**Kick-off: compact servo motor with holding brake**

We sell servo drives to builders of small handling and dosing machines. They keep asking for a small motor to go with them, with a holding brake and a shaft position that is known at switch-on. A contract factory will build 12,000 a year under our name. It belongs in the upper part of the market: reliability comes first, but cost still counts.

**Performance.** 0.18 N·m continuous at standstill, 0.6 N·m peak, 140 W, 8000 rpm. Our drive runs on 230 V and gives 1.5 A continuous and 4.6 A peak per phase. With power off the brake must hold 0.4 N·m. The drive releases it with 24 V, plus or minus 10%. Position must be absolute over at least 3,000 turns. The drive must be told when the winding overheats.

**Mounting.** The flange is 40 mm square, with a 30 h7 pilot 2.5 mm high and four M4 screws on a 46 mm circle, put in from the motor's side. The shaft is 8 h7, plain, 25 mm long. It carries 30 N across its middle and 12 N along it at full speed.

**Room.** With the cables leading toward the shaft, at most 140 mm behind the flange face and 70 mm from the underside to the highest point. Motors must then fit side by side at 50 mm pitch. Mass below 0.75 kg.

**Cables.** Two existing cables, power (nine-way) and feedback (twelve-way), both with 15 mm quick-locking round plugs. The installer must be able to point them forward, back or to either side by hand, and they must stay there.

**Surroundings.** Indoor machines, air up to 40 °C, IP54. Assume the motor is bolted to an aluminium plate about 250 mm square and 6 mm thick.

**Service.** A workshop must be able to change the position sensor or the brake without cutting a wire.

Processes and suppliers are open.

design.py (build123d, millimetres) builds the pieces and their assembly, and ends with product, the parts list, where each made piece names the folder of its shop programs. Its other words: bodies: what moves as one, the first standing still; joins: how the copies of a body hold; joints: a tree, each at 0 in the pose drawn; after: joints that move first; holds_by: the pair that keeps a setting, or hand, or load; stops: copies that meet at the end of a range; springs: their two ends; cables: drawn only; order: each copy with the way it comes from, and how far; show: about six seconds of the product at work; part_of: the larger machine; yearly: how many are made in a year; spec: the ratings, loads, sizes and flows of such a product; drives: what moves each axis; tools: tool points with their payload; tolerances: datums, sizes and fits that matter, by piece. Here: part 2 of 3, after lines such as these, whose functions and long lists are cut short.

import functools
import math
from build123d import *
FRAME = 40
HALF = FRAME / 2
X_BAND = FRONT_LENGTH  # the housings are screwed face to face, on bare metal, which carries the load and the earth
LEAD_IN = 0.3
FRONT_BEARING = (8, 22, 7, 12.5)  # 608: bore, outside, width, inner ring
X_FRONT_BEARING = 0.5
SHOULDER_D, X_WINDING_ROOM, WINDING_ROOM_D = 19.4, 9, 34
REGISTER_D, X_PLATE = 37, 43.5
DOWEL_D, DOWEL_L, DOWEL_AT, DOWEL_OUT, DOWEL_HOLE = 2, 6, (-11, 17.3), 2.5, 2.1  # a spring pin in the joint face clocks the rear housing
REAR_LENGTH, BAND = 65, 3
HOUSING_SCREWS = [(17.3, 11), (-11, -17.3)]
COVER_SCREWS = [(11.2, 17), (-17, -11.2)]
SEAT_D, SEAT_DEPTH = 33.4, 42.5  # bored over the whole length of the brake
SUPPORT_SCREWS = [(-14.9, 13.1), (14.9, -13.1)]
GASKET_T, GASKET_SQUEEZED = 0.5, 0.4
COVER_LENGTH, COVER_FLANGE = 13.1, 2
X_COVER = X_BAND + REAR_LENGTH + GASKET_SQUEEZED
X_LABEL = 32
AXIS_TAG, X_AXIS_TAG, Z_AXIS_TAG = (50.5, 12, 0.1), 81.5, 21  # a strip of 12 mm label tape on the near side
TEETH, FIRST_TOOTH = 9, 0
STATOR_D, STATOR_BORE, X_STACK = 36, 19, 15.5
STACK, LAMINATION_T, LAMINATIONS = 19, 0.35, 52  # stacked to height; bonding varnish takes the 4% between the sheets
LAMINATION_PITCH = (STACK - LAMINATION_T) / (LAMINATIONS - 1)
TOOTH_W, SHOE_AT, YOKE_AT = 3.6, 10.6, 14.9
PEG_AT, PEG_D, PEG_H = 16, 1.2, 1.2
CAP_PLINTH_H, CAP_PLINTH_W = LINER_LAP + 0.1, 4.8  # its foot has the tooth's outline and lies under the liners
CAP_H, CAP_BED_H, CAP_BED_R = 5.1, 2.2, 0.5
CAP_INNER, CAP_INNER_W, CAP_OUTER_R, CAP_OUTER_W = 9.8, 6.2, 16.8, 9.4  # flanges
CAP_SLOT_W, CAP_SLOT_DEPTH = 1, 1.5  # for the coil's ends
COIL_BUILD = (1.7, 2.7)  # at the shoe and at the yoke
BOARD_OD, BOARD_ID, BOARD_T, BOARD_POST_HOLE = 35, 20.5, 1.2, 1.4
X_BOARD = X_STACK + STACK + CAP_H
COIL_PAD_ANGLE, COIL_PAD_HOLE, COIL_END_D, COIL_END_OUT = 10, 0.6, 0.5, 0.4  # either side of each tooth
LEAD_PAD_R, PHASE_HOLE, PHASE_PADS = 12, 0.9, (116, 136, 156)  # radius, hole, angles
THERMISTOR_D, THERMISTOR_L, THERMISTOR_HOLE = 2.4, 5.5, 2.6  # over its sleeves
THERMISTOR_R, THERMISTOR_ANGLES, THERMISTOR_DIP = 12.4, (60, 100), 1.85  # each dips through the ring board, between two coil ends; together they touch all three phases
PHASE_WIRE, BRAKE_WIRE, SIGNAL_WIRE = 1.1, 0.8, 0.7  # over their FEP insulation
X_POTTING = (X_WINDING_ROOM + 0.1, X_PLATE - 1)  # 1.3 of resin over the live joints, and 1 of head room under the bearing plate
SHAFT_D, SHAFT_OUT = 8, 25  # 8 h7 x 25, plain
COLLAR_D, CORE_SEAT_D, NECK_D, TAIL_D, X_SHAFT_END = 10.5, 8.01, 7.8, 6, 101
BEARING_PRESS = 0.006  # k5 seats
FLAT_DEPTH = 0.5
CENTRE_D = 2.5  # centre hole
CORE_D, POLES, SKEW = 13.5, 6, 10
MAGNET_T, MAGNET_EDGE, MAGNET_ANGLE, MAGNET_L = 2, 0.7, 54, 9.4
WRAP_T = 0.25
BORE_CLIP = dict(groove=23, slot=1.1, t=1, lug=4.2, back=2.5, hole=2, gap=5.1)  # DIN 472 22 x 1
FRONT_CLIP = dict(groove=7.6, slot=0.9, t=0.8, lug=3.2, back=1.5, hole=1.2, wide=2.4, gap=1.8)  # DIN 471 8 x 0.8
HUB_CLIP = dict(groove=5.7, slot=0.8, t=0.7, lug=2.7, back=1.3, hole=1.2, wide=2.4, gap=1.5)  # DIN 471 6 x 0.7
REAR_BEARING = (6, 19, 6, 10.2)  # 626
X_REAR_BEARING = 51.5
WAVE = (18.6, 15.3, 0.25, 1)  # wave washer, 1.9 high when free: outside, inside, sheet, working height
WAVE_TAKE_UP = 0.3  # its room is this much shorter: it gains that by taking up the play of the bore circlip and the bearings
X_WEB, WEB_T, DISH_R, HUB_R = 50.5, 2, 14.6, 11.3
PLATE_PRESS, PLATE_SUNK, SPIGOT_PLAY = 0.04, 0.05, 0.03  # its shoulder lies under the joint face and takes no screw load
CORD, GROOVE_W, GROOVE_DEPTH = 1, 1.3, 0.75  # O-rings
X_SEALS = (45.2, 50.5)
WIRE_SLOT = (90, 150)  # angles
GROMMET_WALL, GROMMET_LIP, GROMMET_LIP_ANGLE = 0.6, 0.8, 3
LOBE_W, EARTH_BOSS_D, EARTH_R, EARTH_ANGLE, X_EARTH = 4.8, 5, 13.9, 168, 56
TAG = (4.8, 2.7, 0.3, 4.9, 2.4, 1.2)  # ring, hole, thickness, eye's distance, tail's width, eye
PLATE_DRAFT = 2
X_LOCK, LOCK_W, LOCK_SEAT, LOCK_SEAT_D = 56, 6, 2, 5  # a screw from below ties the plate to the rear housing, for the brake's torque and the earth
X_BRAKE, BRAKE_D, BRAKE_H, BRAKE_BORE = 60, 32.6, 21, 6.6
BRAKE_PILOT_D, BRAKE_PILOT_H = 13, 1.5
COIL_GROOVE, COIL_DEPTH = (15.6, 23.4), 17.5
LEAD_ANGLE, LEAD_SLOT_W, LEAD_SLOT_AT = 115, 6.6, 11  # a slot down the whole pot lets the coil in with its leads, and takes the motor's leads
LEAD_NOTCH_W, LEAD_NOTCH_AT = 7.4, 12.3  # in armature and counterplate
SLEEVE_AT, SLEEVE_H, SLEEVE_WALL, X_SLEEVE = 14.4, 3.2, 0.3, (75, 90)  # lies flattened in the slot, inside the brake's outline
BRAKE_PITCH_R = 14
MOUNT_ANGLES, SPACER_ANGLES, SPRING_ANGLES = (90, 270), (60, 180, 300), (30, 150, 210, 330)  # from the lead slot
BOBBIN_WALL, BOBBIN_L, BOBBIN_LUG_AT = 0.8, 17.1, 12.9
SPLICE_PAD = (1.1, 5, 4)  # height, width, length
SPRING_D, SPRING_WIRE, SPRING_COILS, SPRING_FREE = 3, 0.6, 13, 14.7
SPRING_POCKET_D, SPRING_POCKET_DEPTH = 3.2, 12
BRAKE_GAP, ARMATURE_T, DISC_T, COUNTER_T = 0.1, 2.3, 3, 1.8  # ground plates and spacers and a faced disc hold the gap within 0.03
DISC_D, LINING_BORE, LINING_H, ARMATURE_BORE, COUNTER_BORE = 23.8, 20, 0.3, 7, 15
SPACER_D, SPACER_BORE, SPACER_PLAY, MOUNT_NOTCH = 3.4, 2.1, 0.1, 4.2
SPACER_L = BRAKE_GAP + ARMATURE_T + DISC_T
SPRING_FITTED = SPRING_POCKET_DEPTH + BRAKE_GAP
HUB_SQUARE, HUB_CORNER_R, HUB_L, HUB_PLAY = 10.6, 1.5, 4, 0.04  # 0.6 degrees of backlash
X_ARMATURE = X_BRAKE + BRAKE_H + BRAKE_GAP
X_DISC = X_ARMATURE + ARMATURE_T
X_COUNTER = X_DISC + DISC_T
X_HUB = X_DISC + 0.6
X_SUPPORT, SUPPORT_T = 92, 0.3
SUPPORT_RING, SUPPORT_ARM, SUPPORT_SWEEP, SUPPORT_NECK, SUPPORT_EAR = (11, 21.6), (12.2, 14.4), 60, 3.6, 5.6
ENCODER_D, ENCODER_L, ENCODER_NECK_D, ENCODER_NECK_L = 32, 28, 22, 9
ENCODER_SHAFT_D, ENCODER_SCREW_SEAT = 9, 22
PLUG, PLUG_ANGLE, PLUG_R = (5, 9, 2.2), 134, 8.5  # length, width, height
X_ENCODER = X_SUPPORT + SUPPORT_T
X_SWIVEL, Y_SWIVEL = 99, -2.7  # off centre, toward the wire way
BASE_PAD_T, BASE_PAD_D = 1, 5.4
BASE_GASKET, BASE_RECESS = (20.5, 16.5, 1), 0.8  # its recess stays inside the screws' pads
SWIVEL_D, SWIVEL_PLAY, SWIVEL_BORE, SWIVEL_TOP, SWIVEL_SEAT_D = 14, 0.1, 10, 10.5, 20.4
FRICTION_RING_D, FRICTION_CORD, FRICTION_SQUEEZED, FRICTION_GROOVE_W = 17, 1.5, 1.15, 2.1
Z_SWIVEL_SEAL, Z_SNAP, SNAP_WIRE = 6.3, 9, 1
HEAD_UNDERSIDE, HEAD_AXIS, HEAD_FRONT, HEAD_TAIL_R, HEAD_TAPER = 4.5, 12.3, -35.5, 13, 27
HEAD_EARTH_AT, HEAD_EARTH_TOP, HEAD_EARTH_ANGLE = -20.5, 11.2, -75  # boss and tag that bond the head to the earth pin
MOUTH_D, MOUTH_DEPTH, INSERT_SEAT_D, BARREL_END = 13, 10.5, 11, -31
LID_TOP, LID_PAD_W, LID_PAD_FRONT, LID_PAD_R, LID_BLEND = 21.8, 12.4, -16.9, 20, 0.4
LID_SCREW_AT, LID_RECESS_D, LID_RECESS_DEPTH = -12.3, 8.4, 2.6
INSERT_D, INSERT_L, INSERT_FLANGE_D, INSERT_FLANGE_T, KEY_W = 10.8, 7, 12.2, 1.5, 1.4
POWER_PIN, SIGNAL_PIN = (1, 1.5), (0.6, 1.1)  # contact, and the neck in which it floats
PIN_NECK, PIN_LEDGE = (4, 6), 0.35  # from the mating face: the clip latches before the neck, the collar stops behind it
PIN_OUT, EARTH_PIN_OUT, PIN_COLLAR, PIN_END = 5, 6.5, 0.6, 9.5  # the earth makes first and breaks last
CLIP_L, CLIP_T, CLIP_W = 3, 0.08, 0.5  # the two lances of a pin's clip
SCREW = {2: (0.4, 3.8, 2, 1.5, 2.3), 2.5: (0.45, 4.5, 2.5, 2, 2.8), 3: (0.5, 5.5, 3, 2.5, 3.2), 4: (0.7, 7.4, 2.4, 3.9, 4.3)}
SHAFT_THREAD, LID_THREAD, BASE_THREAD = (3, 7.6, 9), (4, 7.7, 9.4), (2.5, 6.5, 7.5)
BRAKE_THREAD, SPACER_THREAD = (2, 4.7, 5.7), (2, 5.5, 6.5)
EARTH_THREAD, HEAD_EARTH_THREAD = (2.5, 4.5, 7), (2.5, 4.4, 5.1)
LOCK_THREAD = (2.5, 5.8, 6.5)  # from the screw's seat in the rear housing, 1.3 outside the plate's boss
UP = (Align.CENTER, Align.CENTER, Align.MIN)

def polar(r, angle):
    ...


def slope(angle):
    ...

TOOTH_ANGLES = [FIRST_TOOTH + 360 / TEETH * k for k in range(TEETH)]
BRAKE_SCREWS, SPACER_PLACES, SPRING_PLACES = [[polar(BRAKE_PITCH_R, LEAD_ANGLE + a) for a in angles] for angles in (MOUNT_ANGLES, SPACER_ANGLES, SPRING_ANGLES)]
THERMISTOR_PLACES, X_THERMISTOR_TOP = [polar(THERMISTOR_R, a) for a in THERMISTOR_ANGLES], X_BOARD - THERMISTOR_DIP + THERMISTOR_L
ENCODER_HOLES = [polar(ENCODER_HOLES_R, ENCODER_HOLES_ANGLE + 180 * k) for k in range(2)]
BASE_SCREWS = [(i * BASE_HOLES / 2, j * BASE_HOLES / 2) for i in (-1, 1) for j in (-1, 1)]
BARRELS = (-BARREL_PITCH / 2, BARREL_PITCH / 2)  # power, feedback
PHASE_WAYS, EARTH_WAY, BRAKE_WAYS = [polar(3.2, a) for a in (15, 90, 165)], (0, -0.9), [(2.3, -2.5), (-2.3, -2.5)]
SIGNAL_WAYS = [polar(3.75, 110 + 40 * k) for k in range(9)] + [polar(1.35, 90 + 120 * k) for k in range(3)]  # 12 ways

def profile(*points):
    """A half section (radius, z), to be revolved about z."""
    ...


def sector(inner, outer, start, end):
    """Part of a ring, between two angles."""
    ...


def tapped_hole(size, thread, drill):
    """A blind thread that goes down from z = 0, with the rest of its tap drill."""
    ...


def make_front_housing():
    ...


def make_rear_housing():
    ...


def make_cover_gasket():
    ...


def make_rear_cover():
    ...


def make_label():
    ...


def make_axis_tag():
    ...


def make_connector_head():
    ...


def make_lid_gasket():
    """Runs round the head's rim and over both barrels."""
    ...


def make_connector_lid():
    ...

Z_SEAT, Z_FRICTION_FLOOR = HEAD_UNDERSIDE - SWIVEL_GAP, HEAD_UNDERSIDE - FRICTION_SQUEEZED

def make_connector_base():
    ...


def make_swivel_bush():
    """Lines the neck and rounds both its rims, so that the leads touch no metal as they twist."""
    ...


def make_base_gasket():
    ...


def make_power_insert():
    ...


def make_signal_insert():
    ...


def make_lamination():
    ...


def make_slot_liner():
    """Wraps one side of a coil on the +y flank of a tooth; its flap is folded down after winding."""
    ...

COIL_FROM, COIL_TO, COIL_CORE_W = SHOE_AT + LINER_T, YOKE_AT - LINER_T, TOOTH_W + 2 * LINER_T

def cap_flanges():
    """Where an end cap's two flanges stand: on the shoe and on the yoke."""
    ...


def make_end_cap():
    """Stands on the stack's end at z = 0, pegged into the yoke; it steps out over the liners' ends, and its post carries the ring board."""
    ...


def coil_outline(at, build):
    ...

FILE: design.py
def make_coil():
    """112 turns of 0.224 wire on one tooth: 3 ohms, so 18 between phases. Its twisted, tinned ends rise through the ring board."""
    (x, y), low = polar(PEG_AT, COIL_PAD_ANGLE), STACK + CAP_H - CAP_SLOT_DEPTH + COIL_END_D
    with BuildPart() as end:
        with BuildLine() as way:
            FilletPolyline((COIL_TO - 1, y, low), (x, y, low), (x, y, STACK + CAP_H + BOARD_T + COIL_END_OUT), radius=COIL_END_D)
        with BuildSketch(Plane(way.line @ 0, z_dir=way.line % 0)):
            Circle(COIL_END_D / 2)
        sweep()
    with BuildPart() as coil:
        loft([coil_outline(COIL_FROM, COIL_BUILD[0]), coil_outline(COIL_TO, COIL_BUILD[1])], ruled=True)
        extrude(coil_outline(COIL_FROM, 0), amount=COIL_TO - COIL_FROM, mode=Mode.SUBTRACT)
        add([end.part, end.part.mirror(Plane.XZ)])
    return coil.part


COIL_PADS = [[polar(PEG_AT, a + side * COIL_PAD_ANGLE) for side in (-1, 1)] for a in TOOTH_ANGLES]


def make_ring_board():
    """Joins three coils in series for each phase, forms the star point and takes the phase leads; no low voltage touches it."""
    with BuildPart() as board:
        with BuildSketch():
            Circle(BOARD_OD / 2)
            Circle(BOARD_ID / 2, mode=Mode.SUBTRACT)
            with PolarLocations(PEG_AT, TEETH, start_angle=FIRST_TOOTH):
                Circle(BOARD_POST_HOLE / 2, mode=Mode.SUBTRACT)
            with Locations(*[pad for pair in COIL_PADS for pad in pair]):
                Circle(COIL_PAD_HOLE / 2, mode=Mode.SUBTRACT)
            with Locations(*[polar(LEAD_PAD_R, a) for a in PHASE_PADS]):
                Circle(PHASE_HOLE / 2, mode=Mode.SUBTRACT)
            with Locations(*THERMISTOR_PLACES):
                Circle(THERMISTOR_HOLE / 2, mode=Mode.SUBTRACT)
        extrude(amount=BOARD_T)
    return board.part


def make_thermistor():
    """A bead in two closed sleeves, from its tip at z = 0; its own insulated leads leave at the top."""
    with BuildPart() as sensor:
        Cylinder(THERMISTOR_D / 2, THERMISTOR_L, align=UP)
        fillet(sensor.edges().sort_by(Axis.Z)[0], THERMISTOR_D / 2 - 0.1)
    return sensor.part


def make_potting():
    """Resin round the coil ends and the ring board, poured round a mandrel; z = 0 is the stack's front."""
    (front, rear), board, pitch = [x - X_STACK for x in X_POTTING], X_BOARD - X_STACK, 180 / TEETH
    with BuildPart() as pole:  # a coil with its end caps
        loft([coil_outline(COIL_FROM - 0.01, COIL_BUILD[0]), coil_outline(COIL_TO + 0.01, COIL_BUILD[1])], ruled=True)
        for flange, high in zip(cap_flanges(), (CAP_H - 0.4, CAP_H + 0.01)):
            extrude(Plane.XY.offset(-high) * flange, amount=STACK + 2 * high)
        with Locations((PEG_AT, 0, -CAP_H - PEG_H)):
            Cylinder(PEG_D / 2, STACK + 2 * (CAP_H + PEG_H), align=UP)
        with Locations(*[(*polar(PEG_AT, side * COIL_PAD_ANGLE), board) for side in (-1, 1)]):
            Cylinder(COIL_END_D / 2, BOARD_T + COIL_END_OUT, align=UP)
    ring, sensor, room = sleeve(BOARD_OD, BOARD_ID, BOARD_T), make_thermistor(), WINDING_ROOM_D / 2
    with BuildPart() as potting:
        revolve(profile((STATOR_BORE / 2, front), (room - LEAD_IN, front), (room, front + LEAD_IN), (room, 0), (STATOR_BORE / 2, 0)), Axis.Z)
        revolve(profile((STATOR_BORE / 2, STACK), (STATOR_D / 2, STACK), (STATOR_D / 2, rear), (STATOR_BORE / 2, rear)), Axis.Z)
        with BuildSketch(Plane.XY.offset(-CAP_PLINTH_H)):  # it fills every gap in and between the liners too
            RegularPolygon(YOKE_AT, TEETH, major_radius=False, rotation=FIRST_TOOTH + pitch)
            RegularPolygon(CAP_INNER + 0.05, TEETH, major_radius=False, rotation=FIRST_TOOTH + pitch, mode=Mode.SUBTRACT)
        extrude(amount=STACK + 2 * CAP_PLINTH_H, mode=Mode.SUBTRACT)
        with BuildSketch():  # the slot openings
            for angle in TOOTH_ANGLES:
                add(sector(STATOR_BORE / 2 + 0.1, CAP_INNER + 0.5, angle + pitch - 2, angle + pitch + 2))
        extrude(amount=STACK)
        with PolarLocations(0, TEETH, start_angle=FIRST_TOOTH):
            add(pole.part, mode=Mode.SUBTRACT)
        with Locations((0, 0, board)):
            add(ring, mode=Mode.SUBTRACT)
            with Locations(*[(x, y, -THERMISTOR_DIP) for x, y in THERMISTOR_PLACES]):
                add(sensor, mode=Mode.SUBTRACT)
            with Locations(*[polar(LEAD_PAD_R, a) for a in PHASE_PADS]):
                Cylinder(PHASE_WIRE / 2, rear - board, align=UP, mode=Mode.SUBTRACT)
    return potting.part


# Rotor


def shaft_outline():
    """(radius, z) from the tip to the tail, without the circlip grooves; z = 0 lies in the flange face."""
    r, collar, seat, neck, tail = SHAFT_D / 2, COLLAR_D / 2, CORE_SEAT_D / 2, NECK_D / 2, TAIL_D / 2
    shoulder, core_end = X_FRONT_BEARING + FRONT_BEARING[2], X_STACK + STACK
    press, rear_end = BEARING_PRESS / 2, X_REAR_BEARING + REAR_BEARING[2]
    return [(r - 0.5, -SHAFT_OUT), (r, 0.5 - SHAFT_OUT), (r, 0), (r + press, X_FRONT_BEARING), (r + press, shoulder), (collar, shoulder), (collar, X_STACK),
            (seat, X_STACK), (seat, core_end), (neck, core_end + 1), (neck, X_REAR_BEARING), (tail + press, X_REAR_BEARING), (tail + press, rear_end),
            (tail, rear_end + 1), (tail, X_SHAFT_END - LEAD_IN), (tail - LEAD_IN, X_SHAFT_END)]


SHAFT_GROOVES = [(FRONT_CLIP, X_FRONT_BEARING - FRONT_CLIP["slot"]), (HUB_CLIP, X_HUB + HUB_L)]
TAIL_CENTRE_D = 4


def make_shaft():
    thread = tapped_hole(*SHAFT_THREAD)
    with BuildPart() as shaft:
        revolve(profile((0, CENTRE_D / 2 / slope(30) - SHAFT_OUT), (CENTRE_D / 2, -SHAFT_OUT), *shaft_outline(),
                        (TAIL_CENTRE_D / 2, X_SHAFT_END), (0, X_SHAFT_END - TAIL_CENTRE_D / 2 / slope(30))), Axis.Z)
        for clip, z in SHAFT_GROOVES:
            revolve(profile((clip["groove"] / 2, z), (SHAFT_D, z), (SHAFT_D, z + clip["slot"]), (clip["groove"] / 2, z + clip["slot"])), Axis.Z, mode=Mode.SUBTRACT)
        with Locations((0, TAIL_D / 2 - FLAT_DEPTH, X_HUB)):
            Box(TAIL_D, TAIL_D, X_SHAFT_END, align=(Align.CENTER, Align.MIN, Align.MIN), mode=Mode.SUBTRACT)
        with Locations((0, 0, X_SHAFT_END)):
            add(thread, mode=Mode.SUBTRACT)
    return shaft.part


def make_rotor_core():
    r, bore = CORE_D / 2, SHAFT_D / 2
    with BuildPart() as core:
        revolve(profile((bore + 0.5, 0), (r, 0), (r, STACK), (bore + 0.5, STACK), (bore, STACK - 0.5), (bore, 0.5)), Axis.Z)
    return core.part


def make_magnet():
    """Crowned, to lower the cogging."""
    r, half = CORE_D / 2, MAGNET_ANGLE / 2
    with BuildPart() as magnet:
        with BuildSketch():
            with BuildLine():
                ThreePointArc(polar(r + MAGNET_EDGE, -half), (r + MAGNET_T, 0), polar(r + MAGNET_EDGE, half))
                Line(polar(r + MAGNET_EDGE, half), polar(r, half))
                ThreePointArc(polar(r, half), (r, 0), polar(r, -half))
                Line(polar(r, -half), polar(r + MAGNET_EDGE, -half))
            make_face()
        extrude(amount=MAGNET_L)
    return magnet.part


def sleeve(outside, inside, length):
    with BuildPart() as tube:
        Cylinder(outside / 2, length, align=UP)
        Cylinder(inside / 2, length, align=UP, mode=Mode.SUBTRACT)
    return tube.part


def make_rotor_wrap():
    return sleeve(CORE_D + 2 * (MAGNET_T + WRAP_T), CORE_D + 2 * MAGNET_T, STACK)


# Bearing plate and brake


def plate_rim():
    """The turned rim, (radius, z) from the front face, without its grooves."""
    rim, spigot = (REGISTER_D + PLATE_PRESS) / 2, (SEAT_D - SPIGOT_PLAY) / 2
    step, back = X_BAND - PLATE_SUNK - X_PLATE, X_WEB + WEB_T - X_PLATE
    return [(rim - 0.15, 0), (rim, 0.5), (rim, step), (spigot, step), (spigot, back - 0.5), (spigot - 0.2, back)]


def plate_seat():
    """The turned bearing seat and the brake's pilot bore, (radius, z)."""
    seat, pilot = REAR_BEARING[1] / 2, BRAKE_PILOT_D / 2
    web, floor, back = X_WEB - X_PLATE, X_REAR_BEARING + REAR_BEARING[2] + WAVE[3] - WAVE_TAKE_UP - X_PLATE, X_BRAKE - X_PLATE
    return [(seat + 0.4, web), (seat, web + 0.7), (seat, floor), (pilot, floor), (pilot, back)]


PLATE_GROOVES = [(d / 2 - GROOVE_DEPTH, x - X_PLATE) for d, x in zip((REGISTER_D, SEAT_D), X_SEALS)]


def wire_slot(inset=0.0, longer=0.0):
    """The leads' way through the web; longer adds degrees at each end."""
    ends = math.degrees(inset / DISH_R) - longer
    with BuildSketch() as slot:
        add(sector(HUB_R + 0.2 + inset, DISH_R - 0.1 - inset, WIRE_SLOT[0] + ends, WIRE_SLOT[1] - ends))
        fillet(slot.vertices(), 1 - inset)
    return slot.sketch


def make_grommet():
    """Lines the slot in the web, whose front face is z = 0, with a lip at each end on both faces."""
    with BuildPart() as grommet:
        extrude(wire_slot(), amount=WEB_T, dir=(0, 0, 1))
        for z in (-GROMMET_LIP, WEB_T):
            extrude(Plane.XY.offset(z) * wire_slot(longer=GROMMET_LIP_ANGLE), amount=GROMMET_LIP, dir=(0, 0, 1))
        extrude(Plane.XY.offset(-GROMMET_LIP) * wire_slot(GROMMET_WALL), amount=WEB_T + 2 * GROMMET_LIP, dir=(0, 0, 1), mode=Mode.SUBTRACT)
    return grommet.part


def lock_boss():
    """Takes the lock screw; its end is turned with the spigot, so that the rear housing's bore bears on it."""
    r, low, top = (SEAT_D - SPIGOT_PLAY) / 2, X_WEB + WEB_T - 0.5 - X_PLATE, X_LOCK + LOCK_W / 2 - X_PLATE
    with BuildPart() as boss:
        with BuildSketch(Plane.XY.offset(low)):
            Rectangle(LOCK_W, HALF, align=(Align.CENTER, Align.MAX))
        extrude(amount=top - low, taper=PLATE_DRAFT)
        revolve(profile((0, low), (r, low), (r, top - 0.5), (r - 0.2, top), (0, top)), Axis.Z, mode=Mode.INTERSECT)
    return boss.part


def plate_body(rim, height):
    """Rim, web, bearing hub, two lobes for the brake, and the bosses for earth and lock screw."""
    web, back = X_WEB - X_PLATE, X_WEB + WEB_T - X_PLATE
    lean = slope(PLATE_DRAFT)
    with BuildPart() as plate:
        revolve(profile((0, web), (DISH_R, web), (DISH_R + (web - rim[0][1]) * lean, rim[0][1]), *rim, (HUB_R, back), (HUB_R - (height - back) * lean, height), (0, height)), Axis.Z)
        with BuildSketch(Plane.XY.offset(back)):
            SlotCenterToCenter(2 * BRAKE_PITCH_R, LOBE_W, rotation=LEAD_ANGLE + MOUNT_ANGLES[0])
        extrude(amount=height - back, taper=PLATE_DRAFT)
        add(lock_boss())
        with Locations((*polar(EARTH_R, EARTH_ANGLE), back)):
            Cone(EARTH_BOSS_D / 2, EARTH_BOSS_D / 2 - 0.1, X_EARTH - X_PLATE - back, align=UP)
        extrude(Plane.XY.offset(web) * wire_slot(), amount=WEB_T, dir=(0, 0, 1), mode=Mode.SUBTRACT)
    return plate.part


def make_bearing_plate():
    height = X_BRAKE - X_PLATE
    with BuildPart() as plate:
        add(plate_body(plate_rim(), height))
        revolve(profile((0, X_WEB - X_PLATE), *plate_seat(), (0, height)), Axis.Z, mode=Mode.SUBTRACT)
        for root, z in PLATE_GROOVES:
            revolve(profile((root, z - GROOVE_W / 2), (HALF, z - GROOVE_W / 2), (HALF, z + GROOVE_W / 2), (root, z + GROOVE_W / 2)), Axis.Z, mode=Mode.SUBTRACT)
        thread = tapped_hole(*BRAKE_THREAD)
        with Locations(*[(x, y, height) for x, y in BRAKE_SCREWS]):
            add(thread, mode=Mode.SUBTRACT)
        thread = tapped_hole(*EARTH_THREAD)
        with Locations((*polar(EARTH_R, EARTH_ANGLE), X_EARTH - X_PLATE)):
            add(thread, mode=Mode.SUBTRACT)
        thread = tapped_hole(*LOCK_THREAD)
        with Locations(Plane((0, LOCK_SEAT - HALF, X_LOCK - X_PLATE), x_dir=(0, 0, 1), z_dir=(0, -1, 0))):
            add(thread, mode=Mode.SUBTRACT)
    return plate.part


def lead_way(at, width):
    """All that a brake piece loses for the leads, outward from this radius."""
    with BuildSketch() as way:
        with PolarLocations(at, 1, start_angle=LEAD_ANGLE):
            Rectangle(BRAKE_D / 2, width, align=(Align.MIN, Align.CENTER))
    return way.sketch


def brake_outline():
    """The pot from its end, with the lead slot."""
    with BuildSketch() as outline:
        Circle(BRAKE_D / 2)
        add(lead_way(LEAD_SLOT_AT, LEAD_SLOT_W), mode=Mode.SUBTRACT)
        fillet(outline.vertices().sort_by_distance((*polar(BRAKE_D / 2, LEAD_ANGLE), 0))[:2], 0.8)
    return outline.sketch


def brake_blank(height):
    """The pot as it is pressed: pilot, inner pole, coil groove and slotted outer pole."""
    pilot = BRAKE_PILOT_D / 2 - 0.1
    with BuildPart() as pot:
        extrude(brake_outline(), amount=height, dir=(0, 0, 1))
        with Locations((0, 0, -BRAKE_PILOT_H)):
            Cone(pilot - 0.25, pilot, BRAKE_PILOT_H, align=UP)
            Cylinder(BRAKE_BORE / 2, height + BRAKE_PILOT_H, align=UP, mode=Mode.SUBTRACT)
        with BuildSketch(Plane.XY.offset(BRAKE_H - COIL_DEPTH)):
            Circle(COIL_GROOVE[1] / 2)
            Circle(COIL_GROOVE[0] / 2, mode=Mode.SUBTRACT)
        extrude(amount=height, mode=Mode.SUBTRACT)
    return pot.part


def make_brake_body():
    thread = tapped_hole(*SPACER_THREAD)
    with BuildPart() as body:
        add(brake_blank(BRAKE_H))
        with Locations(*BRAKE_SCREWS):
            Cylinder(SCREW[2][4] / 2, BRAKE_H, align=UP, mode=Mode.SUBTRACT)
        with Locations(*[(x, y, BRAKE_H) for x, y in SPACER_PLACES]):
            add(thread, mode=Mode.SUBTRACT)
        with Locations(*[(x, y, BRAKE_H - SPRING_POCKET_DEPTH) for x, y in SPRING_PLACES]):
            Cylinder(SPRING_POCKET_D / 2, BRAKE_H, align=UP, mode=Mode.SUBTRACT)
    return body.part


BOBBIN_BORE, BOBBIN_OD = COIL_GROOVE[0] + 0.1, COIL_GROOVE[1] - 0.2
BOBBIN_TUBE, BRAKE_COIL_D = BOBBIN_BORE + 2 * BOBBIN_WALL + 0.2, BOBBIN_OD - 0.2
X_BOBBIN = X_BRAKE + BRAKE_H - COIL_DEPTH


def make_brake_bobbin():
    """Its lug, along +x, clocks it in the pot's lead slot and shields the splices."""
    bore, tube, outer, w = BOBBIN_BORE / 2, BOBBIN_TUBE / 2, BOBBIN_OD / 2, BOBBIN_WALL
    with BuildPart() as bobbin:
        revolve(profile((bore + 0.15, 0), (outer, 0), (outer, w - 0.04), (tube, w), (tube, BOBBIN_L - w), (outer, BOBBIN_L - w + 0.04),
                        (outer, BOBBIN_L), (bore, BOBBIN_L)), Axis.Z)
        with Locations((tube, 0, 0)):
            Box(BOBBIN_LUG_AT - tube, LEAD_SLOT_W - 0.4, w - 0.04, align=(Align.MIN, Align.CENTER, Align.MIN))
    return bobbin.part


def make_brake_coil():
    """1200 turns of 0.16 wire: 65 ohms, 0.37 A at 24 V. Its ends are spliced to the leads in a taped pad, along +x."""
    high, wide, long = SPLICE_PAD
    with BuildPart() as coil:
        add(sleeve(BRAKE_COIL_D, BOBBIN_TUBE, BOBBIN_L - 2 * BOBBIN_WALL))
        with Locations((BRAKE_COIL_D / 2, 0, 0)):
            Box(2 * high, wide, long, align=UP)
    return coil.part


def make_lead_sleeve():
    with BuildPart() as tube:
        with BuildSketch():
            with Locations((SLEEVE_AT, 0)):
                RectangleRounded(SLEEVE_H, LEAD_SLOT_W, 1)
                RectangleRounded(SLEEVE_H - 2 * SLEEVE_WALL, LEAD_SLOT_W - 2 * SLEEVE_WALL, 1 - SLEEVE_WALL, mode=Mode.SUBTRACT)
        extrude(amount=X_SLEEVE[1] - X_SLEEVE[0])
    return tube.part


def make_brake_spring():
    return sleeve(SPRING_D, SPRING_D - 2 * SPRING_WIRE, SPRING_FITTED)


def brake_plate_section(bore, notch):
    """A round plate with notches at the spacers, over the two mounting screws and round the lead sleeve."""
    with BuildSketch() as plate:
        Circle(BRAKE_D / 2)
        for angles, width in ((SPACER_ANGLES, notch), (MOUNT_ANGLES, MOUNT_NOTCH)):
            with Locations(*[Location(polar(BRAKE_PITCH_R + 3, LEAD_ANGLE + a), LEAD_ANGLE + a) for a in angles]):
                SlotCenterToCenter(6, width, mode=Mode.SUBTRACT)
        with PolarLocations(LEAD_NOTCH_AT + 4, 1, start_angle=LEAD_ANGLE):
            RectangleRounded(8, LEAD_NOTCH_W, 1.3, mode=Mode.SUBTRACT)
        fillet([v for v in plate.vertices() if abs(math.hypot(v.X, v.Y) - BRAKE_D / 2) < 0.01 and abs(v.Y) > 0.01], 0.8)
        Circle(bore / 2, mode=Mode.SUBTRACT)
    return plate.sketch


def make_armature():
    with BuildPart() as armature:
        extrude(brake_plate_section(ARMATURE_BORE, SPACER_D + SPACER_PLAY), amount=ARMATURE_T)
    return armature.part


def make_counterplate():
    with BuildPart() as plate:
        extrude(brake_plate_section(COUNTER_BORE, SCREW[2][4]), amount=COUNTER_T)
    return plate.part


def make_brake_spacer():
    r, bore = SPACER_D / 2, SPACER_BORE / 2
    with BuildPart() as spacer:
        revolve(profile((bore, 0), (r - 0.1, 0), (r, 0.1), (r, SPACER_L - 0.1), (r - 0.1, SPACER_L), (bore, SPACER_L)), Axis.Z)
    return spacer.part


def disc_blank(stock):
    """A disc that rubs only on a raised ring at its rim."""
    outer, inner, low, high = DISC_D / 2, LINING_BORE / 2, -stock, DISC_T + stock
    with BuildPart() as disc:
        revolve(profile((0, LINING_H), (inner - LINING_H, LINING_H), (inner + stock, low), (outer, low), (outer - DISC_T * slope(1.5), high),
                        (inner + stock, high), (inner - LINING_H, DISC_T - LINING_H), (0, DISC_T - LINING_H)), Axis.Z)
    return disc.part


def make_friction_disc():
    with BuildPart() as disc:
        add(disc_blank(0))
        with BuildSketch():
            RectangleRounded(HUB_SQUARE + HUB_PLAY, HUB_SQUARE + HUB_PLAY, HUB_CORNER_R + HUB_PLAY / 2)
        extrude(amount=DISC_T, mode=Mode.SUBTRACT)
    return disc.part


def hub_bore():
    with BuildSketch() as bore:
        Circle(TAIL_D / 2 + 0.05)
        with Locations((0, TAIL_D / 2 - FLAT_DEPTH + 0.05)):
            Rectangle(TAIL_D, TAIL_D, align=(Align.CENTER, Align.MIN), mode=Mode.SUBTRACT)
    return bore.sketch


def hub_blank(stock):
    """Chamfered at its front, outside and in, where it finds the shaft and the disc."""
    with BuildPart() as hub:
        with BuildSketch():
            RectangleRounded(HUB_SQUARE + 2 * stock, HUB_SQUARE + 2 * stock, HUB_CORNER_R + stock)
            add(hub_bore(), mode=Mode.SUBTRACT)
        extrude(amount=HUB_L)
        chamfer(hub.faces().sort_by(Axis.Z)[0].outer_wire().edges(), 0.5 + stock)
        Cone(TAIL_D / 2 + 0.05 + LEAD_IN, TAIL_D / 2 - 0.05, LEAD_IN + 0.1, align=UP, mode=Mode.SUBTRACT)
    return hub.part


def make_brake_hub():
    return hub_blank(0)


# Encoder


def support_section():
    """A ring with two curved arms: stiff against turning, soft to run-out and end float."""
    x, y = SUPPORT_SCREWS[0]
    reach, angle = math.hypot(x, y), math.degrees(math.atan2(y, x))
    with BuildSketch() as arm:
        add(sector(*SUPPORT_ARM, angle, angle + SUPPORT_SWEEP))
        add(sector(SUPPORT_RING[1] / 2 - 1, SUPPORT_ARM[1], angle + SUPPORT_SWEEP - 12, angle + SUPPORT_SWEEP))
        with PolarLocations((reach + SUPPORT_ARM[1]) / 2, 1, start_angle=angle):
            SlotCenterToCenter(reach - SUPPORT_ARM[1], SUPPORT_NECK)
        with Locations((x, y)):
            Circle(SUPPORT_EAR / 2)
    with BuildSketch() as support:
        Circle(SUPPORT_RING[1] / 2)
        add([arm.sketch, arm.sketch.rotate(Axis.Z, 180)])
        Circle(SUPPORT_RING[0] / 2, mode=Mode.SUBTRACT)
        with Locations(*SUPPORT_SCREWS):
            Circle(SCREW[3][4] / 2, mode=Mode.SUBTRACT)
        with Locations(*ENCODER_HOLES):
            Circle(SCREW[2][4] / 2, mode=Mode.SUBTRACT)
    return support.sketch


def make_torque_support():
    with BuildPart() as support:
        extrude(support_section(), amount=SUPPORT_T, dir=(0, 0, 1))
    return support.part


def make_encoder_case():
    r, neck, bore = ENCODER_D / 2, ENCODER_NECK_D / 2, ENCODER_SHAFT_D / 2 + 0.03
    length, width, height = PLUG
    with BuildPart() as case:
        revolve(profile((bore, 0), (neck, 0), (neck, ENCODER_NECK_L), (r - 0.5, ENCODER_NECK_L), (r, ENCODER_NECK_L + 0.5), (r, ENCODER_L - 0.8),
                        (r - 0.8, ENCODER_L), (bore, ENCODER_L), (bore, 7), (bore + 1, 7), (bore + 1, 2), (bore, 2)), Axis.Z)
        with Locations(*ENCODER_HOLES):
            Cylinder(1, 5, align=UP, mode=Mode.SUBTRACT)
        with Locations(Location((*polar(PLUG_R - 1, PLUG_ANGLE), ENCODER_L), PLUG_ANGLE)):  # keyed socket, open outward
            Box(length, width + 1.6, height + 1.6, align=UP)
            with Locations((1, 0, 0.8)):
                Box(length, width, height, align=UP, mode=Mode.SUBTRACT)
                Box(length, 1, height + 1, align=UP, mode=Mode.SUBTRACT)
    return case.part


def make_encoder_shaft():
    r, end = ENCODER_SHAFT_D / 2, X_SHAFT_END - X_ENCODER
    hole, head = SCREW[3][4] / 2, SCREW[3][1] / 2 + 0.3
    with BuildPart() as shaft:
        revolve(profile((TAIL_D / 2 + 0.4, -1), (r, -1), (r, 2.03), (r + 1, 2.03), (r + 1, 6.97), (r, 6.97), (r, ENCODER_L - 1), (head, ENCODER_L - 1), (head, ENCODER_SCREW_SEAT),
                        (hole, ENCODER_SCREW_SEAT), (hole, end), (TAIL_D / 2 + 0.01, end), (TAIL_D / 2 + 0.01, -0.6)), Axis.Z)
    return shaft.part


def make_encoder_plug():
    length, width, height = PLUG
    with BuildPart() as plug:
        Box(length, width + 0.06, height, align=UP)  # tight across its width
        Box(length, 1, height + 0.6, align=UP)
    return plug.part


# Standard parts


def make_cap_screw(d, length):
    _, head, high, key, _ = SCREW[d]
    with BuildPart() as screw:
        revolve(profile((0, -length), (0.38 * d, -length), (d / 2, 0.12 * d - length), (d / 2, 0), (head / 2, 0), (head / 2, 0.9 * high), (head / 2 - 0.08 * d, high), (0, high)), Axis.Z)
        with BuildSketch(Plane.XY.offset(high)):
            RegularPolygon(key / 2, 6, major_radius=False)
        extrude(amount=-0.55 * high, mode=Mode.SUBTRACT)
    return screw.part


def make_six_lobe_screw(d, length, head, high, lobes_d):
    with BuildPart() as screw:
        revolve(profile((0, -length), (0.38 * d, -length), (d / 2, 0.12 * d - length), (d / 2, 0), (head / 2, 0), (head / 2, high), (0, high)), Axis.Z)
        fillet(screw.edges().group_by(Axis.Z)[-1], 0.35 * high)
        with BuildSketch(Plane.XY.offset(high)) as recess:
            Circle(lobes_d / 2)
            with PolarLocations(0.55 * lobes_d, 6):
                Circle(0.19 * lobes_d, mode=Mode.SUBTRACT)
        extrude(amount=-0.65 * high, mode=Mode.SUBTRACT)
    return screw.part


def ball_track(bearing):
    """Where the balls tie the two rings together along the axis."""
    with BuildPart() as track:
        with Locations((0, 0, bearing[2] / 2)):
            Cylinder(bearing[3] / 2 + 0.3, bearing[2] / 4)
            Cylinder(bearing[3] / 2 - 0.3, bearing[2] / 4, mode=Mode.SUBTRACT)
    return track.part


def make_inner_ring(bearing):
    bore, _, width, ring = bearing
    with BuildPart() as inner:
        add(sleeve(ring, bore, width))
        add(ball_track(bearing))
    return inner.part


def make_outer_ring(bearing):
    _, outside, width, ring = bearing
    r, land = outside / 2, outside / 2 - (outside - ring) / 4
    with BuildPart() as outer:
        revolve(profile((land, 0), (r, 0), (r, width), (land, width), (land, width - 0.3), (ring / 2, width - 0.3), (ring / 2, 0.3), (land, 0.3)), Axis.Z)
        add(ball_track(bearing), mode=Mode.SUBTRACT)
    return outer.part


def make_bore_circlip():
    c = BORE_CLIP
    outer = c["groove"] / 2
    reach, across = outer - c["lug"] + c["hole"], c["gap"] / 2 + c["hole"]
    turn = math.asin(across / reach)
    with BuildPart() as ring:
        with BuildSketch() as flat:
            Circle(outer + c["back"])
            with Locations((0, -0.2 * c["back"])):
                Circle(outer - 0.8 * c["back"], mode=Mode.SUBTRACT)
            with Locations(Location((0, 0, 0), (0, 0, math.degrees(turn)))):
                with Locations((-c["gap"] / 4, -outer)):
                    Rectangle(2 * c["hole"] + c["gap"] / 2, 2 * c["lug"])
            mirror(about=Plane.YZ)
            Circle(outer, mode=Mode.INTERSECT)
            Rectangle(c["gap"], 2 * outer, align=(Align.CENTER, Align.MAX), mode=Mode.SUBTRACT)
            fillet(flat.vertices(), 0.2 * c["back"])
            with Locations(*[(side * across, -reach * math.cos(turn)) for side in (-1, 1)]):
                Circle(c["hole"] / 2, mode=Mode.SUBTRACT)
        extrude(amount=c["t"])
    return ring.part


def make_shaft_circlip(c):
    inner, across = c["groove"] / 2, c["gap"] / 2 + c["wide"] / 2
    down = math.sqrt((inner + c["lug"] - c["hole"]) ** 2 - across**2)
    with BuildPart() as ring:
        with BuildSketch() as flat:
            with Locations((0, 0.2 * c["back"])):
                Circle(inner + 0.8 * c["back"])
            with Locations((-across, -0.6 * inner), (across, -0.6 * inner)):
                Rectangle(c["wide"], inner + c["lug"], align=(Align.CENTER, Align.MAX))
            Circle(inner + c["lug"], mode=Mode.INTERSECT)
            Circle(inner, mode=Mode.SUBTRACT)
            Rectangle(c["gap"], inner + 2 * c["lug"], align=(Align.CENTER, Align.MAX), mode=Mode.SUBTRACT)
            fillet(flat.vertices(), 0.15 * c["back"])
            with Locations((-across, -down), (across, -down)):
                Circle(c["hole"] / 2, mode=Mode.SUBTRACT)
        extrude(amount=c["t"])
    return ring.part


def make_snap_ring():
    with BuildPart() as ring:
        Torus(SWIVEL_D / 2, SNAP_WIRE / 2, major_angle=335, rotation=(0, 0, 12.5))
    return ring.part


def wave_edge(radius):
    wave = (WAVE[3] - WAVE[2]) / 2
    return Edge.make_spline([(*polar(radius, a), wave + wave * math.cos(math.radians(3 * a))) for a in range(0, 360, 10)], periodic=True)


def make_wave_washer():
    with BuildPart() as washer:
        extrude(Face.make_surface_from_curves(wave_edge(WAVE[1] / 2), wave_edge(WAVE[0] / 2)), amount=WAVE[2], dir=(0, 0, 1))
    return washer.part


def make_o_ring(sealed_d):
    """In its groove, under a bore of this diameter."""
    with BuildPart() as ring:
        Torus(sealed_d / 2 - GROOVE_DEPTH + CORD / 2, CORD / 2)
    return ring.part


def make_friction_ring():
    with BuildPart() as ring:
        Torus(FRICTION_RING_D / 2, FRICTION_CORD / 2)
    return ring.part


def make_dowel():
    with BuildPart() as dowel:
        Cylinder(DOWEL_D / 2, DOWEL_L, align=UP)  # as fitted; 2.3 across when free
        chamfer(dowel.edges().filter_by(GeomType.CIRCLE), 0.2)
        Cylinder(DOWEL_D / 2 - 0.4, DOWEL_L, align=UP, mode=Mode.SUBTRACT)
        Box(0.24, DOWEL_D, DOWEL_L, align=(Align.CENTER, Align.MAX, Align.MIN), mode=Mode.SUBTRACT)
    return dowel.part


def make_earth_tag():
    ring, hole, thick, reach, wide, eye = TAG
    with BuildPart() as tag:
        with BuildSketch():
            Circle(ring / 2)
            with Locations((reach / 2, 0)):
                SlotCenterToCenter(reach, wide)
            Circle(hole / 2, mode=Mode.SUBTRACT)
            with Locations((reach, 0)):
                Circle(eye / 2, mode=Mode.SUBTRACT)
        extrude(amount=thick)
    return tag.part

def make_pin(contact, neck, out=PIN_OUT):
    """A crimp contact that is pushed in from behind until its clip springs out; z = 0 is the insert's mating face."""
    tip, r, (front, rear) = contact / 2, neck / 2 - 0.05, PIN_NECK
    root, latch, barb, waist = front - CLIP_L, front - 0.05, r + PIN_LEDGE, r - 2 * CLIP_T
    with BuildPart() as pin:
        revolve(profile((0, -out), (tip / 2, -out), (tip, contact - out), (tip, root - 0.8), (r, root - 0.4), (r, root), (waist, root), (waist, front),
                        (r, front), (r, rear), (r + 0.3, rear), (r + 0.3, rear + PIN_COLLAR), (r, rear + PIN_COLLAR), (r, PIN_END), (0, PIN_END)), Axis.Z)
        with BuildSketch(Plane.XZ):
            Polygon((r - CLIP_T - 0.08, root - 0.2), (r - 0.08, root - 0.2), (barb, latch), (barb - CLIP_T, latch), align=None)
            mirror(about=Plane.YZ)
        extrude(amount=CLIP_W / 2, both=True)
    return pin.part


# Places


def on_axis(x, angle=0, at=(0, 0), flipped=False):
    """A piece of the motor's axis, x behind the flange face; flipped turns its z toward the shaft end."""
    return Location(Plane.YZ.shift_origin((0, 0, HALF))) * Location((*at, x), angle) * Location((0, 0, 0), (180 * flipped, 0, 0))


def on_top(x=0, y=0, z=0):
    return Location((X_SWIVEL + x, Y_SWIVEL + y, FRAME + z))


def in_barrel(k, way=(0, 0)):
    return on_top(INSERT_FACE, BARRELS[k] + way[0], HEAD_AXIS + way[1]) * Location(Plane.YZ)


INSERT_FACE = BARREL_END + INSERT_FLANGE_T - INSERT_L + 0.1
SIGNAL_USED = [SIGNAL_WAYS[k] for k in (3, 2, 5, 6, 7, 8, 4, 9, 1, 0)]  # thermistor, then encoder, in the order in which their leads fan out
EARTH_SCREW = polar(EARTH_R, EARTH_ANGLE)
MAGNET_ROWS = [(X_STACK, 0), (X_STACK + STACK - MAGNET_L, SKEW)]

if __name__ == "__main__":
    lamination, liner, cap, coil, magnet = make_lamination(), make_slot_liner(), make_end_cap(), make_coil(), make_magnet()
    spring, spacer, label, thermistor = make_brake_spring(), make_brake_spacer(), make_label(), make_thermistor()
    power_pin, signal_pin = make_pin(*POWER_PIN), make_pin(*SIGNAL_PIN)
    assembly = Compound(children=[
        on_axis(0) * make_front_housing(),  # Front housing-1
        on_axis(X_BAND) * make_rear_housing(),  # Rear housing-1
        on_axis(X_COVER - (GASKET_T + GASKET_SQUEEZED) / 2) * make_cover_gasket(),  # Cover gasket-1
        on_axis(X_COVER) * make_rear_cover(),  # Rear cover-1
        *[on_axis(X_BAND + BAND, at=at) * make_cap_screw(2.5, 8) for at in HOUSING_SCREWS],  # Housing screw
        Location((X_LOCK, 0, LOCK_SEAT), (180, 0, 0)) * make_six_lobe_screw(2.5, 5, 4.5, 1.85, 2.4),  # Lock screw-1
        *[on_axis(X_COVER + COVER_FLANGE, at=at) * make_cap_screw(2, 8) for at in COVER_SCREWS],  # Cover screw
        *[Location((X_LABEL, 0, HALF), (tilt, 0, 0)) * Location((0, 0, HALF)) * label for tilt in (0, 90)],  # Label
        Location((X_AXIS_TAG, -HALF, Z_AXIS_TAG), (90, 0, 0)) * make_axis_tag(),  # Axis tag-1
        *[on_axis(X_STACK + i * LAMINATION_PITCH, a) * lamination for a in TOOTH_ANGLES for i in range(LAMINATIONS)],  # Tooth lamination
        *[on_axis(X_STACK + STACK * side, a, flipped=side) * liner for a in TOOTH_ANGLES for side in (0, 1)],  # Slot liner
        *[on_axis(X_STACK + STACK * end, a, flipped=not end) * cap for a in TOOTH_ANGLES for end in (0, 1)],  # End cap
        *[on_axis(X_STACK, a) * coil for a in TOOTH_ANGLES],  # Stator coil
        on_axis(X_BOARD) * make_ring_board(),  # Ring board-1
        *[on_axis(X_BOARD - THERMISTOR_DIP, at=at) * thermistor for at in THERMISTOR_PLACES],  # Thermistor
        on_axis(X_STACK) * make_potting(),  # Potting-1
        on_axis(0) * make_shaft(),  # Shaft-1
        on_axis(X_STACK) * make_rotor_core(),  # Rotor core-1
        *[on_axis(x, skew + 360 / POLES * k) * magnet for x, skew in MAGNET_ROWS for k in range(POLES)],  # Magnet
        on_axis(X_STACK) * make_rotor_wrap(),  # Rotor wrap-1
        on_axis(X_FRONT_BEARING) * make_inner_ring(FRONT_BEARING),  # Front bearing inner-1
        on_axis(X_FRONT_BEARING) * make_outer_ring(FRONT_BEARING),  # Front bearing outer-1
        on_axis(X_FRONT_BEARING - BORE_CLIP["t"]) * make_bore_circlip(),  # Bore circlip-1
        on_axis(X_FRONT_BEARING - FRONT_CLIP["t"], 180) * make_shaft_circlip(FRONT_CLIP),  # Shaft circlip-1
        on_axis(X_REAR_BEARING) * make_inner_ring(REAR_BEARING),  # Rear bearing inner-1
        on_axis(X_REAR_BEARING) * make_outer_ring(REAR_BEARING),  # Rear bearing outer-1
        on_axis(X_REAR_BEARING + REAR_BEARING[2] - WAVE_TAKE_UP / 2) * make_wave_washer(),  # Wave washer-1
        on_axis(X_PLATE) * make_bearing_plate(),  # Bearing plate-1
        on_axis(X_WEB) * make_grommet(),  # Grommet-1
        on_axis(X_BAND + DOWEL_OUT - DOWEL_L, at=DOWEL_AT) * make_dowel(),  # Dowel-1
        on_axis(X_SEALS[0]) * make_o_ring(REGISTER_D),  # Front O-ring-1
        on_axis(X_SEALS[1]) * make_o_ring(SEAT_D),  # Rear O-ring-1
        on_axis(X_EARTH, EARTH_ANGLE - 90, EARTH_SCREW) * make_earth_tag(),  # Earth tag-1
        on_axis(X_EARTH + TAG[2], at=EARTH_SCREW) * make_cap_screw(2.5, 4),  # Earth screw-1
        on_axis(X_BRAKE) * make_brake_body(),  # Brake body-1
        on_axis(X_BOBBIN, LEAD_ANGLE) * make_brake_bobbin(),  # Brake bobbin-1
        on_axis(X_BOBBIN + BOBBIN_WALL, LEAD_ANGLE) * make_brake_coil(),  # Brake coil-1
        on_axis(X_SLEEVE[0], LEAD_ANGLE) * make_lead_sleeve(),  # Lead sleeve-1
        *[on_axis(X_ARMATURE - SPRING_FITTED, at=at) * spring for at in SPRING_PLACES],  # Brake spring
        on_axis(X_ARMATURE) * make_armature(),  # Armature-1
        on_axis(X_HUB) * make_brake_hub(),  # Brake hub-1
        on_axis(X_HUB + HUB_L, 180) * make_shaft_circlip(HUB_CLIP),  # Hub circlip-1
        on_axis(X_DISC) * make_friction_disc(),  # Friction disc-1
        *[on_axis(X_BRAKE + BRAKE_H, at=at) * spacer for at in SPACER_PLACES],  # Brake spacer
        on_axis(X_COUNTER) * make_counterplate(),  # Counterplate-1
        *[on_axis(X_COUNTER + COUNTER_T, at=at) * make_cap_screw(2, 12) for at in SPACER_PLACES],  # Counterplate screw
        *[on_axis(X_BRAKE + BRAKE_H, at=at) * make_cap_screw(2, 25) for at in BRAKE_SCREWS],  # Brake screw
        on_axis(X_SUPPORT) * make_torque_support(),  # Torque support-1
        *[on_axis(X_SUPPORT, at=at, flipped=True) * make_cap_screw(2, 4) for at in ENCODER_HOLES],  # Support screw
        *[on_axis(X_ENCODER, at=at) * make_cap_screw(3, 5) for at in SUPPORT_SCREWS],  # Support ear screw
        on_axis(X_ENCODER) * make_encoder_case(),  # Encoder case-1
        on_axis(X_ENCODER) * make_encoder_shaft(),  # Encoder shaft-1
        on_axis(X_ENCODER + ENCODER_SCREW_SEAT) * make_cap_screw(3, 20),  # Encoder screw-1
        on_axis(X_ENCODER + ENCODER_L + 0.8, PLUG_ANGLE, polar(PLUG_R, PLUG_ANGLE)) * make_encoder_plug(),  # Encoder plug-1
        on_top(z=(BASE_RECESS - BASE_GASKET[2]) / 2) * make_base_gasket(),  # Base gasket-1
        on_top() * make_connector_base(),  # Connector base-1
        *[on_top(x, y, BASE_PAD_T) * make_six_lobe_screw(2.5, 4, 4.5, 1.85, 2.4) for x, y in BASE_SCREWS],  # Base screw
        on_top(z=Z_SWIVEL_SEAL) * make_o_ring(SWIVEL_D),  # Swivel seal-1
        on_top(z=Z_FRICTION_FLOOR + FRICTION_CORD / 2) * make_friction_ring(),  # Friction ring-1
        on_top() * make_connector_head(),  # Connector head-1
        on_top(z=Z_SNAP) * make_snap_ring(),  # Snap ring-1
        on_top() * make_swivel_bush(),  # Swivel bush-1
        on_top(HEAD_EARTH_AT, 0, HEAD_EARTH_TOP) * Location((0, 0, 0), HEAD_EARTH_ANGLE) * make_earth_tag(),  # Earth tag-2
        on_top(HEAD_EARTH_AT, 0, HEAD_EARTH_TOP + TAG[2]) * make_cap_screw(2.5, 4),  # Earth screw-2
        in_barrel(0) * make_power_insert(),  # Power insert-1
        in_barrel(1) * make_signal_insert(),  # Signal insert-1
        *[in_barrel(0, way) * power_pin for way in PHASE_WAYS],  # Power pin
        in_barrel(0, EARTH_WAY) * make_pin(*POWER_PIN, EARTH_PIN_OUT),  # Earth pin-1
        *[in_barrel(1, way) * signal_pin for way in SIGNAL_USED],  # Signal pin
        *[in_barrel(0, way) * signal_pin for way in BRAKE_WAYS],  # Signal pin
        on_top() * make_lid_gasket(),  # Lid gasket-1
        on_top() * make_connector_lid(),  # Connector lid-1
        on_top(LID_SCREW_AT, 0, LID_TOP - LID_RECESS_DEPTH) * make_six_lobe_screw(4, 8, *SCREW[4][1:4]),  # Lid screw-1
    ])


# Wiring. Corners are (x, far side, up) from the motor's axis, in the flange face's terms.
# Leads in the sleeve, (radius, across), and the x of each row in the swivel's bore: phases and earth in one row, the thin ones in the next
THICK_ROW, THIN_ROW = [(15, v) for v in (-1.8, -0.6, 0.6, 1.8)], [(13.7, v) for v in (-1.6, -0.7, 0.6, 1.6)]
NECK_ROWS = (-1.8, -0.5, 0.6, 1.5)
SLOT_ANGLES, SLOT_R = (114, 124, 135, 102, 106), 13  # phases and thermistor in the grommet
# In the head each lead swings out to the side before it runs to its pin. This loop holds 8 mm or more of slack; half a turn of the swivel takes 2.5
LOOP_HIGH, LOOP_WIDE, X_FAN = 16.8, 10.7, (-9, -20)


def wire(d, colour, corners, fixed):
    """A lead along straight runs with round bends; the first corners are in the motor, the rest in the connector's head."""
    points = [Vector(x, y, z + HALF) for x, y, z in corners]
    ways = [(b - a).normalized() for a, b in zip(points, points[1:])]
    body = lambda k: "frame" if k < fixed else "connector"
    through = [(body(0), points[0], ways[0])]
    for k, (before, after) in enumerate(zip(ways, ways[1:]), 1):
        reach = 3.2 * d * slope(before.get_angle(after) / 2)
        through += [(body(k), points[k] - before * reach, before), (body(k), points[k] + after * reach, after)]
    through.append((body(len(ways)), points[-1], ways[-1]))
    return {"d": d, "finish": f"{colour} plastic", "through": [[on, [round(v, 2) for v in at], [round(v, 3) for v in way]] for on, at, way in through]}


def in_head(x, y, z):
    return X_SWIVEL + x, Y_SWIVEL + y, HALF + z


def in_slot(x, seat):
    return (x, *tuple(Vector(seat).rotate(Axis.Z, LEAD_ANGLE))[:2])


def to_pin(k, way):
    return [in_head(x, BARRELS[k] + way[0], HEAD_AXIS + way[1]) for x in (X_FAN[1], INSERT_FACE + PIN_END)]


def lead(d, colour, run, neck, k, end):
    """Carries a run on, up the swivel at the place neck and round the loop on the side of barrel k."""
    (x, y), side = neck, math.copysign(1, BARRELS[k])
    high, wide = LOOP_HIGH - side * y, side * (LOOP_WIDE + x)
    loop = [in_head(x, y, high), in_head(x, wide, high), in_head(X_FAN[0], wide, high)]
    return wire(d, colour, [*run, in_head(x, y, -0.5), *loop, *end], len(run) + 1)


def motor_lead(d, colour, start, seat, row, k, end):
    """Along the brake's slot and through the sleeve, whose rows it keeps in the swivel."""
    x, y, _ = in_slot(X_SWIVEL + NECK_ROWS[row], seat)
    level = in_slot(x, (seat[0], 0))[2]
    return lead(d, colour, [*start, in_slot(X_SLEEVE[1] + 0.5, seat), (x, y, level)], (NECK_ROWS[row], -seat[1]), k, end)


def from_stator(x, at, k, seat, turns=(X_PLATE + 1.1, X_WEB - 2)):
    passing = polar(SLOT_R, SLOT_ANGLES[k])
    return [(x, *at), (turns[0], *at), (turns[1], *passing), (X_WEB + WEB_T + 1.5, *passing), in_slot(X_BRAKE - 0.5, seat)]


def from_phase(k):
    return from_stator(X_BOARD + BOARD_T, polar(LEAD_PAD_R, PHASE_PADS[k]), k, THICK_ROW[k])


def from_thermistor(k):
    """One lead from each; the first crosses over the link that joins the two in series."""
    turns = (X_PLATE + 1.1, X_WEB - 2) if k else (X_WEB - 3.3, X_WEB - 3.3)
    return from_stator(X_THERMISTOR_TOP, polar(THERMISTOR_R, THERMISTOR_ANGLES[k] + 4 * k - 2), 3 + k, THIN_ROW[k], turns)


def from_brake(k):
    x, splice = X_BOBBIN + BOBBIN_WALL + SPLICE_PAD[2], (BRAKE_COIL_D / 2 + SPLICE_PAD[0] / 2, THIN_ROW[k][1])
    return [in_slot(x, splice), in_slot(x + 1, splice), in_slot(X_SLEEVE[0] - 1.5, THIN_ROW[k])]


def encoder_lead(k, colour, way):
    """From the plug along the corner pocket, and across under the window."""
    across, lane = k - 3.5, polar(16.9, PLUG_ANGLE + (k - 3.5) * 3.4)
    x, turn = X_ENCODER + ENCODER_L + 0.8 + PLUG[2] / 2, X_SWIVEL + 5.6 - 0.8 * k
    start = Vector(PLUG_R + PLUG[0] / 2, across).rotate(Axis.Z, PLUG_ANGLE)
    run = [(x, start.X, start.Y), (x, *lane), (turn, *lane), (turn, -5.5 - 0.3 * k, 16.2)]
    return lead(SIGNAL_WIRE, colour, run, (NECK_ROWS[3 - k // 4], 1.35 - 0.9 * (k % 4)), 1, to_pin(1, way))


EARTH_GREEN = "#9acd32"
PLATE_EYE = (X_EARTH + TAG[2] + 0.5, *[a + b for a, b in zip(EARTH_SCREW, polar(TAG[3], EARTH_ANGLE - 90))])
HEAD_EYE = in_head(*[a + b for a, b in zip((HEAD_EARTH_AT, 0), polar(TAG[3], HEAD_EARTH_ANGLE))], HEAD_EARTH_TOP + TAG[2] + 0.5)
ENCODER_CORES = ["red", "blue", "white", "brown", "pink", "black", "grey", "green"]  # supply, 0 V, sine, its reference, cosine, its reference, data +, data -
MOTOR_LEADS = [
    *[motor_lead(PHASE_WIRE, colour, from_phase(k), THICK_ROW[k], 0, 0, to_pin(0, PHASE_WAYS[way])) for k, (colour, way) in enumerate([("black", 1), ("brown", 2), ("grey", 0)])],
    motor_lead(PHASE_WIRE, EARTH_GREEN, [PLATE_EYE, in_slot(PLATE_EYE[0], THICK_ROW[3])], THICK_ROW[3], 0, 0, [HEAD_EYE]),
    *[motor_lead(SIGNAL_WIRE, colour, from_thermistor(k), THIN_ROW[k], 1, 1, to_pin(1, SIGNAL_USED[k])) for k, colour in enumerate(["white", "yellow"])],
    *[motor_lead(BRAKE_WIRE, colour, from_brake(2 + k), THIN_ROW[2 + k], 1, 0, to_pin(0, BRAKE_WAYS[k])) for k, colour in enumerate(["red", "blue"])]]
ENCODER_LEADS = [encoder_lead(k, colour, way) for k, (colour, way) in enumerate(zip(ENCODER_CORES, SIGNAL_USED[2:]))]
EARTH_CRIMP = to_pin(0, EARTH_WAY)[1]
EARTH_BOND = wire(PHASE_WIRE, EARTH_GREEN, [EARTH_CRIMP, (HEAD_EYE[0], EARTH_CRIMP[1], HEAD_EYE[2]), HEAD_EYE], 0)
LINK_FROM, LINK_TO = polar(THERMISTOR_R, THERMISTOR_ANGLES[0] + 2), polar(THERMISTOR_R, THERMISTOR_ANGLES[1] - 2)
THERMISTOR_LINK = wire(SIGNAL_WIRE, "white", [(X_THERMISTOR_TOP, *LINK_FROM), (X_PLATE + 2.4, *LINK_FROM), (X_PLATE + 2.4, *LINK_TO), (X_THERMISTOR_TOP, *LINK_TO)], 4)


def made(folder, material, finish, **more):
    return {"folder": folder, "material": material, "finish": finish, **more}


def bought(name, material=None, finish=None, grams=None, **more):
    return {"bought": name, **{k: v for k, v in dict(material=material, finish=finish, grams=grams).items() if v}, **more}


def thread(d, start, end, male=False):
    return {"male": male, "d": d, "pitch": SCREW[d][0], "from": start, "to": end}


def copies(name, count, first=1):
    return [f"{name}-{k}" for k in range(first, first + count)]


def put(names, way=None, travel=0, **more):
    return {"put": [names] if isinstance(names, str) else names, **({"from": way, "travel": travel} if way else {}), **more}


def stack(k):
    return copies("Tooth lamination", LAMINATIONS, k * LAMINATIONS + 1)


def around(angle):
    return [0, *polar(1, angle)]


def wound_tooth(k):
    first, *rest = stack(k)
    angle = TOOTH_ANGLES[k]
    return {"group": f"tooth {k + 1}", "steps": [
        put(first), *[put(sheet, REAR, 2) for sheet in rest],
        put(f"Slot liner-{2 * k + 1}", around(angle + 90), 10), put(f"Slot liner-{2 * k + 2}", around(angle - 90), 10),
        put(f"End cap-{2 * k + 1}", FRONT, 8), put(f"End cap-{2 * k + 2}", REAR, 8), put(f"Stator coil-{k + 1}", in_place="wound")]}


FRONT, REAR, ABOVE, BELOW, NEAR = [-1, 0, 0], [1, 0, 0], [0, 0, 1], [0, 0, -1], [0, -1, 0]
ENCODER = "optical absolute multi-turn encoder, 128 sine periods, 4096 turns, 7 to 12 V, blind hollow shaft 6"
POWER_CONTACTS, SIGNAL_CONTACTS = [*copies("Power pin", 3), "Earth pin-1", *copies("Signal pin", 2, 11)], copies("Signal pin", 10)
BLACK, NICKEL = "#26231f paint", "chrome"

product = {
    "name": "Compact servo motor, 40 mm frame, with holding brake and multi-turn encoder",
    "yearly": 12000,
    "part_of": "machine axis, whose servo drive feeds it through two plugs",
    "pieces": {
        "Front housing": made("front_housing", "aluminium A380", BLACK),
        "Rear housing": made("rear_housing", "aluminium A380", BLACK),
        "Rear cover": made("rear_cover", "aluminium A380", BLACK),
        "Bearing plate": made("bearing_plate", "aluminium A380", "aluminium"),
        "Grommet": made("grommet", "silicone", "#c8553a rubber"),
        "Cover gasket": made("cover_gasket", "rubber FKM", "black rubber"),
        "Label": made("label", "PET", "white plastic"),
        "Tooth lamination": made("tooth_lamination", "electrical steel M270-35A", "steel"),
        "Slot liner": made("slot_liner", "card", "#e8e0c0 plastic"),  # calendered aramid insulating paper, class H
        "End cap": made("end_cap", "PA6-GF30 V0", "#d8d2c0 plastic"),
        "Ring board": made("ring_board", "FR4", "#1f6b3a plastic"),
        "Shaft": made("shaft", "alloy steel 42CrMo4", "bright steel"),
        "Rotor core": made("rotor_core", "sintered steel", "steel"),  # soft-magnetic sintered iron
        "Brake body": made("brake_body", "sintered steel", "blackened steel"),  # soft-magnetic sintered iron
        "Brake bobbin": made("brake_bobbin", "PA6-GF30 V0", "#d8d2c0 plastic"),
        "Brake spring": made("brake_spring", "spring steel", "steel"),
        "Armature": made("armature", "steel DC01", "steel"),
        "Counterplate": made("counterplate", "steel C45", "steel"),
        "Brake spacer": made("brake_spacer", "free-cutting steel 11SMnPb30", "steel"),
        "Friction disc": made("friction_disc", "bakelite", "#6b4a2b plastic"),  # a resin-bonded friction compound with a friction of 0.35 or more up to 150 C
        "Brake hub": made("brake_hub", "sintered steel", "steel"),
        "Torque support": made("torque_support", "stainless spring steel 301", "stainless steel"),
        "Base gasket": made("base_gasket", "rubber FKM", "black rubber"),
        "Connector base": made("connector_base", "zinc", NICKEL),
        "Connector head": made("connector_head", "zinc", NICKEL),
        "Connector lid": made("connector_lid", "zinc", NICKEL),
